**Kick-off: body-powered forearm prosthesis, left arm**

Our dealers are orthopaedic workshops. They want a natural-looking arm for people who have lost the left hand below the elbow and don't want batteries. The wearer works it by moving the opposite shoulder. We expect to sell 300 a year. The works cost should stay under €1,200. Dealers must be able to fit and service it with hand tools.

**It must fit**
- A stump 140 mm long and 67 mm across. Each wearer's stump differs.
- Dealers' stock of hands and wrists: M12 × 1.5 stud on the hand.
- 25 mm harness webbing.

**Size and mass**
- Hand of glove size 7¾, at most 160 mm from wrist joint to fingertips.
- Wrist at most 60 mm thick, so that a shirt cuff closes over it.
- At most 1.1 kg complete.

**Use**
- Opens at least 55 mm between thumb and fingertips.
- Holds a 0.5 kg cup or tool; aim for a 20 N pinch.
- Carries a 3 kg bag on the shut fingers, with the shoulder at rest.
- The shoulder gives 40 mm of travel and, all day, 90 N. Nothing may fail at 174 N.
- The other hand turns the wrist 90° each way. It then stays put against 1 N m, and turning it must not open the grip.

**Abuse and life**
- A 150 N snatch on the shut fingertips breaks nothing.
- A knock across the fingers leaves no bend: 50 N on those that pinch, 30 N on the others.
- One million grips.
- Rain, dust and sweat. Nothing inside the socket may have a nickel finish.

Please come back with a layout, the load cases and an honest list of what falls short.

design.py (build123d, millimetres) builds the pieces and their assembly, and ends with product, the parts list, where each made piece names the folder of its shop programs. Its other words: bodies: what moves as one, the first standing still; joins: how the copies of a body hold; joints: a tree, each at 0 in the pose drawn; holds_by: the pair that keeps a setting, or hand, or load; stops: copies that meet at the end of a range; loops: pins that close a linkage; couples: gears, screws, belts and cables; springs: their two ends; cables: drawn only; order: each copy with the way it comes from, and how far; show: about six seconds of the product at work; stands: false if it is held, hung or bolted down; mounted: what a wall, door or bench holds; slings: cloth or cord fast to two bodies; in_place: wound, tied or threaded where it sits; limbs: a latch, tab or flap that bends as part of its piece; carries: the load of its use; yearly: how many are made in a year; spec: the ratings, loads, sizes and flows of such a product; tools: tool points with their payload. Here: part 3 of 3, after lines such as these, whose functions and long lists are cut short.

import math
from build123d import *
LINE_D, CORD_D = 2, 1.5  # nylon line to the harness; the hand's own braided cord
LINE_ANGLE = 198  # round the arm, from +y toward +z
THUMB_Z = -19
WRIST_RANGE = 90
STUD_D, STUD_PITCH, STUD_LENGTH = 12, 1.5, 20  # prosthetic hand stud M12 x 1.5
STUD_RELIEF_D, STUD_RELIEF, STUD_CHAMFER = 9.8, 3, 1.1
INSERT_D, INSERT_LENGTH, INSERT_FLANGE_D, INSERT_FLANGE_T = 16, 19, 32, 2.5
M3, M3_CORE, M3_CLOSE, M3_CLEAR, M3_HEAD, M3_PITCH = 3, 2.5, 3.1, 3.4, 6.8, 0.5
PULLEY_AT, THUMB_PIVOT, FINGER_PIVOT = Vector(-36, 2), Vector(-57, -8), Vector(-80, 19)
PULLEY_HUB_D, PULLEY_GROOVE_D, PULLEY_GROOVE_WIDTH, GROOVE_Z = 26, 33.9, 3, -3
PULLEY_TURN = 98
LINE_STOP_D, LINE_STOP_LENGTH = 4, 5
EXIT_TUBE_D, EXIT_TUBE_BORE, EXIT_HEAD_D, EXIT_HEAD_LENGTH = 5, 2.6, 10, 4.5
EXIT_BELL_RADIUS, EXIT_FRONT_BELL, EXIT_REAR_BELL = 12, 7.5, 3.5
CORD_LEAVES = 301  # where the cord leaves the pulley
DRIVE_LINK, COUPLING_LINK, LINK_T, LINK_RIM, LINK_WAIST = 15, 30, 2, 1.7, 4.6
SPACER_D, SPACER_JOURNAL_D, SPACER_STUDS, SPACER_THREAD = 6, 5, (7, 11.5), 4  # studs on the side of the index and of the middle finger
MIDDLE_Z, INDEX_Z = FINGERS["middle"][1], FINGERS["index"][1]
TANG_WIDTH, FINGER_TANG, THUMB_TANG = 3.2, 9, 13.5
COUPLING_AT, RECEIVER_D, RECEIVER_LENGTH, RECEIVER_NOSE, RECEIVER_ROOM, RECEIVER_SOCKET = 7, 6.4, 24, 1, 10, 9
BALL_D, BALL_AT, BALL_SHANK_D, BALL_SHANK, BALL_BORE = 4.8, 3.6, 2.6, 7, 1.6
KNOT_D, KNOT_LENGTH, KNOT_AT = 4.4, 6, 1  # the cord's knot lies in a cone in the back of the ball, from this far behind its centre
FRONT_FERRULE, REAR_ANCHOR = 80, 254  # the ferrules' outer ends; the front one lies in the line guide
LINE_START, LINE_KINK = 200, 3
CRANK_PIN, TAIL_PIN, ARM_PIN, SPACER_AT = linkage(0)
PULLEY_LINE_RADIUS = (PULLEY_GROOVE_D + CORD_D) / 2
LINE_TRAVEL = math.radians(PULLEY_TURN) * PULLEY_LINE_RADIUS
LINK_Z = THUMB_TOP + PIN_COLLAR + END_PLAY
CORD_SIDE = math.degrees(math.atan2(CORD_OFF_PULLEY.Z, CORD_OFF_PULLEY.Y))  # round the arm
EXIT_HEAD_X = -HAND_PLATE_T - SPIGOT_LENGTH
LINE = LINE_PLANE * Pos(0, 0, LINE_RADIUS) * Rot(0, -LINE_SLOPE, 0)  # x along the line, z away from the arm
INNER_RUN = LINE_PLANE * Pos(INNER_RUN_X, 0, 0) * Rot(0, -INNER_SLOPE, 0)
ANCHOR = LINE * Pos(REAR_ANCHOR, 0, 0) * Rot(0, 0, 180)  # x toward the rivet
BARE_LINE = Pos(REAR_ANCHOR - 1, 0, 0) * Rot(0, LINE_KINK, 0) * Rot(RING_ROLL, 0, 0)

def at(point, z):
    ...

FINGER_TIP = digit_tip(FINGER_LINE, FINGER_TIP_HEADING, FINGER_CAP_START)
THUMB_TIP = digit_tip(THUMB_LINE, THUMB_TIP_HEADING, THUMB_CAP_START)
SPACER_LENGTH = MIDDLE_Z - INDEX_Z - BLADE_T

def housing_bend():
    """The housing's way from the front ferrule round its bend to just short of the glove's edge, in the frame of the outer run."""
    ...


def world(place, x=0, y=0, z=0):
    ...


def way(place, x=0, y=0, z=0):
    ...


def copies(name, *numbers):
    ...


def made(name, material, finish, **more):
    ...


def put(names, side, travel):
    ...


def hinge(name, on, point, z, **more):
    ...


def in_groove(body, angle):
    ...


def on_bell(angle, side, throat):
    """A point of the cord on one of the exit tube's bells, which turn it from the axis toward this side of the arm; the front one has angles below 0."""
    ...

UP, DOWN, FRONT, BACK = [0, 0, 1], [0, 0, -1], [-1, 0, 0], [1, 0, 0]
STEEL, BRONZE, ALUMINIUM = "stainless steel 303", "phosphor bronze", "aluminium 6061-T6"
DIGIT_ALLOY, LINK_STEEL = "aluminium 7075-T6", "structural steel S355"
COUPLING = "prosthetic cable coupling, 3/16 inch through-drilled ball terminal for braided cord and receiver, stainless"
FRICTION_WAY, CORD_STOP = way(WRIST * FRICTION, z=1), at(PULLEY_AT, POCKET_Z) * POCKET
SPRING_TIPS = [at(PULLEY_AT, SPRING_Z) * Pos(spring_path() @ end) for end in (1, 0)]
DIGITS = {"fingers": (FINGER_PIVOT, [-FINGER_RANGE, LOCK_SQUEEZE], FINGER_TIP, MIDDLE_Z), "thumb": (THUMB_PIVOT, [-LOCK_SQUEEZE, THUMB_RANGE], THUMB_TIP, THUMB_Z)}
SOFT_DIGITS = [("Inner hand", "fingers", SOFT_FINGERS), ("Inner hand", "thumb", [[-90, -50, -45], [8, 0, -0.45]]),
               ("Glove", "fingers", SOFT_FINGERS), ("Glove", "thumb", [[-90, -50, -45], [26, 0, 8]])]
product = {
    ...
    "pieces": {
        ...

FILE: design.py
        **made("Wrist insert", BRONZE, "bronze", threads=[{"male": False, "d": STUD_D, "pitch": STUD_PITCH, "from": [0, 0, 0], "to": [0, 0, INSERT_LENGTH]}]),
        **made("Friction pad", "acetal (POM)", "white plastic"),
        **made("Anchor ferrule", "stainless steel 304", "stainless steel"),
        **made("Anchor eye", "stainless steel 304", "stainless steel"),
        **made("Anchor rivet", "brass C260", "tin", set=True),  # bright tin with no nickel under it: its tail lies against the stump
        **made("Hand plate", STEEL, "stainless steel", threads=[{"male": True, "d": STUD_D, "pitch": STUD_PITCH, "from": [0, 0, STUD_RELIEF], "to": [0, 0, STUD_LENGTH]}]),
        **made("Exit tube", "brass C360", "brass"),
        **made("Hand base", ALUMINIUM, "aluminium"),
        **made("Cable guide", "stainless steel 304", "stainless steel"),
        **made("Main plate", "aluminium 5052-H32", "aluminium"),
        **made("Cover plate", "aluminium 5052-H32", "aluminium"),
        **made("Pulley axle", STEEL, "stainless steel"),
        **made("Thumb spindle", STEEL, "stainless steel"),
        **made("Finger spindle", STEEL, "stainless steel"),
        **made("Closing spring", "spring steel", "spring steel"),
        **made("Pulley", "acetal (POM)", "white plastic"),
        **made("Pulley bush", BRONZE, "bronze"),
        **made("Crank", DIGIT_ALLOY, "aluminium"),
        **made("Crank pin", STEEL, "stainless steel"),
        **made("Drive link", LINK_STEEL, "zinc steel"),
        **made("Coupling link", LINK_STEEL, "zinc steel"),
        **made("Thumb lever", DIGIT_ALLOY, "aluminium"),
        **made("Thumb bush", BRONZE, "bronze"),
        **made("Digit bush", BRONZE, "bronze"),
        **made("Thumb pin", STEEL, "stainless steel"),
        **made("Finger blade", DIGIT_ALLOY, "aluminium"),
        **made("Finger bush", BRONZE, "bronze"),
        **made("Finger spacer", STEEL, "stainless steel", threads=[{"male": True, "d": M3, "pitch": M3_PITCH, "from": [0, 0, z], "to": [0, 0, z + SPACER_THREAD]}
                                                                   for z in (-SPACER_STUDS[0], SPACER_LENGTH + SPACER_STUDS[1] - SPACER_THREAD)]),
        **made("Tip cap", "rubber", "black rubber"),
        **made("Thumb cap", "rubber", "black rubber"),
        **made("Finger bow", "stainless spring steel 301", "stainless steel"),
        **made("Bow keeper", DIGIT_ALLOY, "aluminium"),
        **made("Inner hand", "silicone", "#bd8b70 rubber"),
        **made("Glove", "silicone", "#bd8b70 rubber"),
        **made("Harness strap", "fabric", "#eeece0 fabric"),
        **made("Armpit cover", "leather", "#c9b496 leather"),
        **made("Armpit lining", "leather", "#c9b496 leather"),
        "Long screw": {"bought": "ISO10642 M3x10"},
        "Short screw": {"bought": "ISO10642 M3x8"},
        "Guide screw": {"bought": "ISO7380 M3x6"},
        "Friction screw": {"bought": "ISO4026 M10x10"},
        "Spacer nut": {"bought": "ISO4032 M3"},
        "Bow washer": {"bought": "ISO7089 M3"},
        "Rivet washer": {"bought": "ISO7089 M4", "material": "stainless steel 316", "finish": "stainless steel"},  # A4: it lies in the socket's sweat
        "Stop pin": {"bought": "grooved pin ISO 8745 4 x 16, stainless", "material": STEEL, "finish": "stainless steel", "grams": 2},
        "Link clip": {"bought": "DIN6799 3.2"},
        "Friction spring": {"bought": "elastomer spring 7 x 5, polyurethane rubber 95 Shore A", "material": "rubber", "finish": "red rubber", "grams": 0.2},
        "Retaining ring": {"bought": "elastic ring 40 x 1.5, NBR", "material": "rubber NBR", "finish": "black rubber", "grams": 0.3},
        "Harness ring": {"bought": "welded ring 18 x 2.5, stainless", "material": "stainless steel 304", "finish": "stainless steel", "grams": 2.5},
        "Ball terminal": {"bought": COUPLING, "material": STEEL, "finish": "stainless steel", "grams": 0.6},
        "Ball receiver": {"bought": COUPLING, "material": STEEL, "finish": "stainless steel", "grams": 3.3},
        "Cord knot": {"bought": "braided UHMWPE cord 1.5 mm, its end knotted and fused", "material": "HDPE", "finish": "white plastic", "grams": 0.1},
        "Cable housing": {"bought": "Bowden cable housing 4.5 mm, stainless coil with liner", "material": "stainless steel 304", "finish": "stainless steel", "grams": 9},
        "Pull line": {"bought": "nylon monofilament 2 mm", "material": "PA6", "finish": "#e8e6dc plastic", "grams": 1.6},
        "Line stop": {"bought": "stop sleeve for 1.5 mm cord, copper", "material": "copper", "finish": "copper", "grams": 0.5},
        "Crimp sleeve": {"bought": "oval crimp sleeve for 2 mm line, nickel-plated copper", "material": "copper", "finish": "nickel", "grams": 1},
    },
    "bodies": {
        "forearm": ["Forearm shell-1"],
        "hand": ["Hand plate-1", "Exit tube-1", "Hand base-1", "Stop pin-1", "Cable guide-1", "Guide screw-1", "Main plate-1", "Cover plate-1",
                 "Pulley axle-1", "Thumb spindle-1", "Finger spindle-1", *copies("Long screw", *range(1, 5)), *copies("Short screw", *range(1, 10)),
                 "Closing spring-1", "Inner hand-1", "Retaining ring-1", "Glove-1"],
        "pulley": ["Pulley-1", "Pulley bush-1", "Line stop-1", "Crank-1", "Crank pin-1", "Link clip-1"],
        "drive link": ["Drive link-1"],
        "coupling link": ["Coupling link-1"],
        "thumb": ["Thumb lever-1", "Thumb bush-1", *copies("Thumb pin", 1, 2), *copies("Link clip", 2, 3), "Thumb cap-1"],
        "fingers": [*copies("Finger blade", 1, 2), "Finger bush-1", "Digit bush-1", "Finger spacer-1", *copies("Spacer nut", 1, 2), *copies("Tip cap", 1, 2),
                    "Finger bow-1", "Bow keeper-1", "Bow washer-1"],
        "coupling": ["Ball receiver-1", "Ball terminal-1", "Cord knot-1"],
        "harness": ["Pull line-1", "Crimp sleeve-1", "Harness ring-1", "Harness strap-1", "Armpit cover-1", "Armpit lining-1"],
    },
    "joins": [
        ["Wrist body-1", "Forearm shell-1", "glue"], ["Anchor ferrule-1", "Forearm shell-1", "glue"], ["Anchor ferrule-2", "Anchor eye-1", "weld"],
        *[["Anchor rivet-1", name, "stake"] for name in ("Anchor eye-1", "Forearm shell-1", "Rivet washer-1")],
        ["Stop pin-1", "Hand base-1", "press"],
        *[[name, seat, "press"] for name in ("Pulley bush-1", "Crank pin-1") for seat in ("Pulley-1", "Crank-1")],
        *[[name, "Thumb lever-1", "press"] for name in ("Thumb bush-1", "Thumb pin-1", "Thumb pin-2")],
        ["Finger bush-1", "Finger blade-1", "press"], ["Digit bush-1", "Finger blade-2", "press"],
        ["Tip cap-1", "Finger blade-1", "glue"], ["Tip cap-2", "Finger blade-2", "glue"], ["Thumb cap-1", "Thumb lever-1", "glue"],
        ["Crimp sleeve-1", "Pull line-1", "crimp"], ["Harness ring-1", "Pull line-1", "linked"],
        ["Harness strap-1", "Harness ring-1", "tie"],  # the ring lies in a fold of the strap that is sewn shut
        ["Armpit cover-1", "Harness strap-1", "sew"], ["Armpit lining-1", "Harness strap-1", "sew"],
    ],
    "joints": [
        # The thread and the line's coupling allow whole turns; the glove limits them
        {"name": "wrist", "type": "screw", "pitch": STUD_PITCH, "on": "forearm", "moves": "hand", "at": world(Pos()), "axis": BACK,
         "range": [-WRIST_RANGE, WRIST_RANGE], "holds_by": ["Friction pad-1", "Hand plate-1"]},
        {"name": "coupling", "type": "slide", "on": "forearm", "moves": "coupling", "at": world(INNER_RUN, COUPLING_AT + RECEIVER_LENGTH / 2), "axis": way(INNER_RUN, 1), "range": [0, LINE_TRAVEL]},
        {"name": "pull", "type": "slide", "on": "forearm", "moves": "harness", "at": world(LINE, REAR_ANCHOR), "axis": way(LINE, 1), "range": [0, LINE_TRAVEL]},
        hinge("pulley", "hand", PULLEY_AT, GROOVE_Z, range=[0, PULLEY_TURN]),
        hinge("thumb", "hand", THUMB_PIVOT, THUMB_Z),
        hinge("fingers", "hand", FINGER_PIVOT, MIDDLE_Z),
        hinge("drive link", "pulley", CRANK_PIN, LINK_Z + LINK_T / 2),
        hinge("coupling link", "thumb", ARM_PIN, LINK_Z + LINK_T / 2),
    ],
    "loops": [
        {"between": ["drive link", "thumb"], "at": world(at(TAIL_PIN, LINK_Z + LINK_T / 2)), "axis": UP},
        {"between": ["coupling link", "fingers"], "at": world(at(SPACER_AT, LINK_Z + LINK_T / 2)), "axis": UP},
        *[{"between": pair, "at": world(tip, FINGER_TANG / 2, 0, z), "axis": way(tip, 1)}
          for digit, (_, _, tip, z) in DIGITS.items() for pair in ([f"inner hand {digit}", digit], [f"glove {digit}", f"inner hand {digit}"])],
    ],
    "couples": [{"follows": "coupling", "drive": "pulley", "ratio": LINE_TRAVEL / PULLEY_TURN, "cable": True}, {"follows": "pull", "drive": "coupling", "ratio": 1, "cable": True}],
    "stops": [{"joint": "pulley", "at": end, "between": ["Pulley-1", "Stop pin-1"]} for end in (0, PULLEY_TURN)],
    "limbs": [{"name": f"{piece.lower()} {digit}", "of": f"{piece}-1", "box": box, "at": world(at(DIGITS[digit][0], THUMB_Z)), "axis": UP, "range": DIGITS[digit][1]}
              for piece, digit, box in SOFT_DIGITS],
    # The glove twists between forearm and hand, and stretches over the ball of the thumb
    "slings": [["Glove-1", "forearm", "hand"], ["glove thumb", "hand", "inner hand thumb"]],
    "springs": [{"copy": "Closing spring-1", "from": ["hand", world(SPRING_TIPS[0])], "to": ["pulley", world(SPRING_TIPS[1])]}],
    # No electrics: the wearer's shoulder draws the line, and the spring shuts the hand.
    "cables": [
        # The hand's cord, braided UHMWPE: from the pulley through the stud and the ball terminal to its knot
        {"d": CORD_D, "finish": "white plastic", "through": [
            *[["pulley", world(CORD_STOP, x), way(CORD_STOP, -1)] for x in (LINE_STOP_LENGTH, -3)], in_groove("pulley", 202), in_groove("hand", CORD_LEAVES),
            *[["hand", *on_bell(angle, CORD_SIDE, EXIT_HEAD_X - EXIT_HEAD_LENGTH + EXIT_FRONT_BELL)] for angle in (270 - CORD_LEAVES, 0)],
            ["forearm", *on_bell(0, LINE_ANGLE, STUD_LENGTH - EXIT_REAR_BELL)],
            *[["coupling", world(INNER_RUN, COUPLING_AT + BALL_AT + x), way(INNER_RUN, 1)] for x in (-BALL_SHANK, KNOT_AT + KNOT_LENGTH)]]},
        # The nylon line: from the receiver through the housing to the harness
        {"d": LINE_D, "finish": "#e8e6dc plastic", "through": [
            ["coupling", world(INNER_RUN, COUPLING_AT + RECEIVER_LENGTH), way(INNER_RUN, 1)],
            *[["forearm", world(LINE * Pos(housing_bend() @ share)), way(LINE, *housing_bend() % share)] for share in (0, 0.35, 0.7, 1)],
            ["harness", world(LINE, LINE_START), way(LINE, 1)]]}],
    "order": [
        {"put": ["Forearm shell-1"]},
        put(["Anchor ferrule-1"], way(INNER_RUN, 1), 75),
        {"group": "anchor", "steps": [{"put": ["Anchor eye-1"]}, put(["Anchor ferrule-2"], way(ANCHOR, z=1), 10)]},
        put(["@anchor"], way(ANCHOR, z=1), 15), put(["Rivet washer-1"], way(ANCHOR, z=-1), 10), put(["Anchor rivet-1"], way(ANCHOR, z=1), 20),
        {"put": ["Cable housing-1"], "in_place": "threaded"},  # it is bowed and sprung into the ferrules, and comes out the same way
        # The line goes in at the wrist and draws its receiver after it; the ball is hooked in as the hand goes on
        put(["Ball receiver-1", "Ball terminal-1"], way(INNER_RUN, -1), 50), {"put": ["Cord knot-1"], "in_place": "tied"},
        {"put": ["Pull line-1"], "in_place": "threaded"},
        put(["Wrist body-1"], FRONT, 30), put(["Wrist insert-1"], FRONT, 25), put(copies("Short screw", 10, 11, 12), FRONT, 15),

        {"group": "hand", "steps": [
            {"put": ["Hand base-1"]},
            put(["Main plate-1"], UP, 15), put(copies("Short screw", 4, 5), UP, 15),
            put(["Pulley axle-1", "Thumb spindle-1", "Finger spindle-1"], DOWN, 20), put(copies("Short screw", 1, 2, 3), UP, 15),
            put(["Closing spring-1"], DOWN, 45),
            # The cord is drawn through the pulley with its stop, and from then on is led out through base and exit tube, where it gets its ball and knot
            {"group": "pulley", "steps": [{"put": ["Pulley-1"]}, put(["Pulley bush-1"], UP, 40), put(["Crank-1"], DOWN, 20), put(["Line stop-1", "Crank pin-1"], DOWN, 20)]},
            put(["@pulley"], DOWN, 45),
            # The pulley is wound up against its spring, and the stop pin keeps it there
            put(["Stop pin-1"], BACK, 25), put(["Cable guide-1"], [0, -1, 0], 15), put(["Guide screw-1"], [0, -1, 0], 15),
            put(["Exit tube-1"], BACK, 15), put(["Hand plate-1"], BACK, 30), put(copies("Long screw", 1, 2, 3, 4), BACK, 25),
            {"group": "middle finger", "steps": [
                {"put": ["Finger spacer-1"]}, put(["Coupling link-1"], UP, 15),
                {"group": "middle blade", "steps": [{"put": ["Finger blade-1"]}, put(["Finger bush-1"], DOWN, 10), put(["Tip cap-1"], way(FINGER_TIP, 1), 12)]},
                put(["@middle blade"], UP, 20), put(["Finger bow-1"], UP, 10), put(["Bow keeper-1"], UP, 10), put(["Bow washer-1"], UP, 8), put(["Spacer nut-1"], UP, 8)]},
            put(["@middle finger"], DOWN, 65),
            put(["Drive link-1"], DOWN, 20), put(["Link clip-1"], BACK, 6),
            {"group": "thumb", "steps": [{"put": ["Thumb lever-1"]}, put(["Thumb bush-1"], DOWN, 30), put(copies("Thumb pin", 1, 2), UP, 10), put(["Thumb cap-1"], way(THUMB_TIP, 1), 16)]},
            put(["@thumb"], DOWN, 40), put(copies("Link clip", 2, 3), [0, -1, 0], 8),
            put(["Cover plate-1"], DOWN, 25), put(copies("Short screw", 6, 7, 8, 9), DOWN, 15),
            {"group": "index finger", "steps": [{"put": ["Finger blade-2"]}, put(["Digit bush-1"], UP, 10), put(["Tip cap-2"], way(FINGER_TIP, 1), 12)]},
            put(["@index finger"], DOWN, 15), put(["Spacer nut-2"], DOWN, 8),
            put(["Inner hand-1"], FRONT, 140), put(["Retaining ring-1"], BACK, 30)]},
        put(["@hand"], FRONT, 30),
        put(["Friction pad-1"], FRICTION_WAY, 22), put(["Friction spring-1"], FRICTION_WAY, 18), put(["Friction screw-1"], FRICTION_WAY, 14),
        put(["Glove-1"], FRONT, 340),  # it is stretched over the hand and rolled up the arm
        # The line goes through the sleeve, round the ring and back; it is swaged on the wearer, just short of taut
        {"put": ["Harness ring-1"], "in_place": "threaded"},
        put(["Crimp sleeve-1"], way(LINE * BARE_LINE, -1), 20),
        {"put": ["Harness strap-1"], "in_place": "threaded"},
        put(["Armpit cover-1"], UP, 40), put(["Armpit lining-1"], UP, 40),
    ],
    "show": [{"move": {"pulley": PULLEY_TURN}, "seconds": 1.2}, {"move": {"pulley": 0}, "seconds": 0.9}, {"move": {"wrist": -35}, "seconds": 0.8},
             {"move": {"pulley": PULLEY_TURN}, "seconds": 1}, {"move": {"wrist": 30}, "seconds": 1.1}, {"move": {"pulley": 0}, "seconds": 0.8}, {"move": {"wrist": 0}, "seconds": 0.6}],
    "tools": [{"on": "Thumb lever-1", "at": world(THUMB_TIP, THUMB_TANG, 0, THUMB_Z), "payload_kg": 0.5}],
    "stands": False,
    "mounted": ["Forearm shell-1"],  # it hangs on the wearer's stump
    "carries": [{"on": copies("Finger blade", 1, 2), "newtons": 30, "way": FRONT}],  # a bag on the locked fingers
    "spec": {"grams": 900, "mates": [["Hand plate-1", "M12x1.5"]],
             "loads": [{"joint": "pulley", "newton_metres": round(174 * PULLEY_LINE_RADIUS / 1000, 1)},
                       {"on": "Thumb lever-1", "newtons": 20, "way": way(THUMB_TIP, y=1), "at": world(THUMB_TIP, THUMB_TANG, 0, THUMB_Z)},
                       {"on": "Finger blade-1", "newtons": 50, "way": DOWN, "at": world(FINGER_TIP, 0, 0, MIDDLE_Z)}]},
}
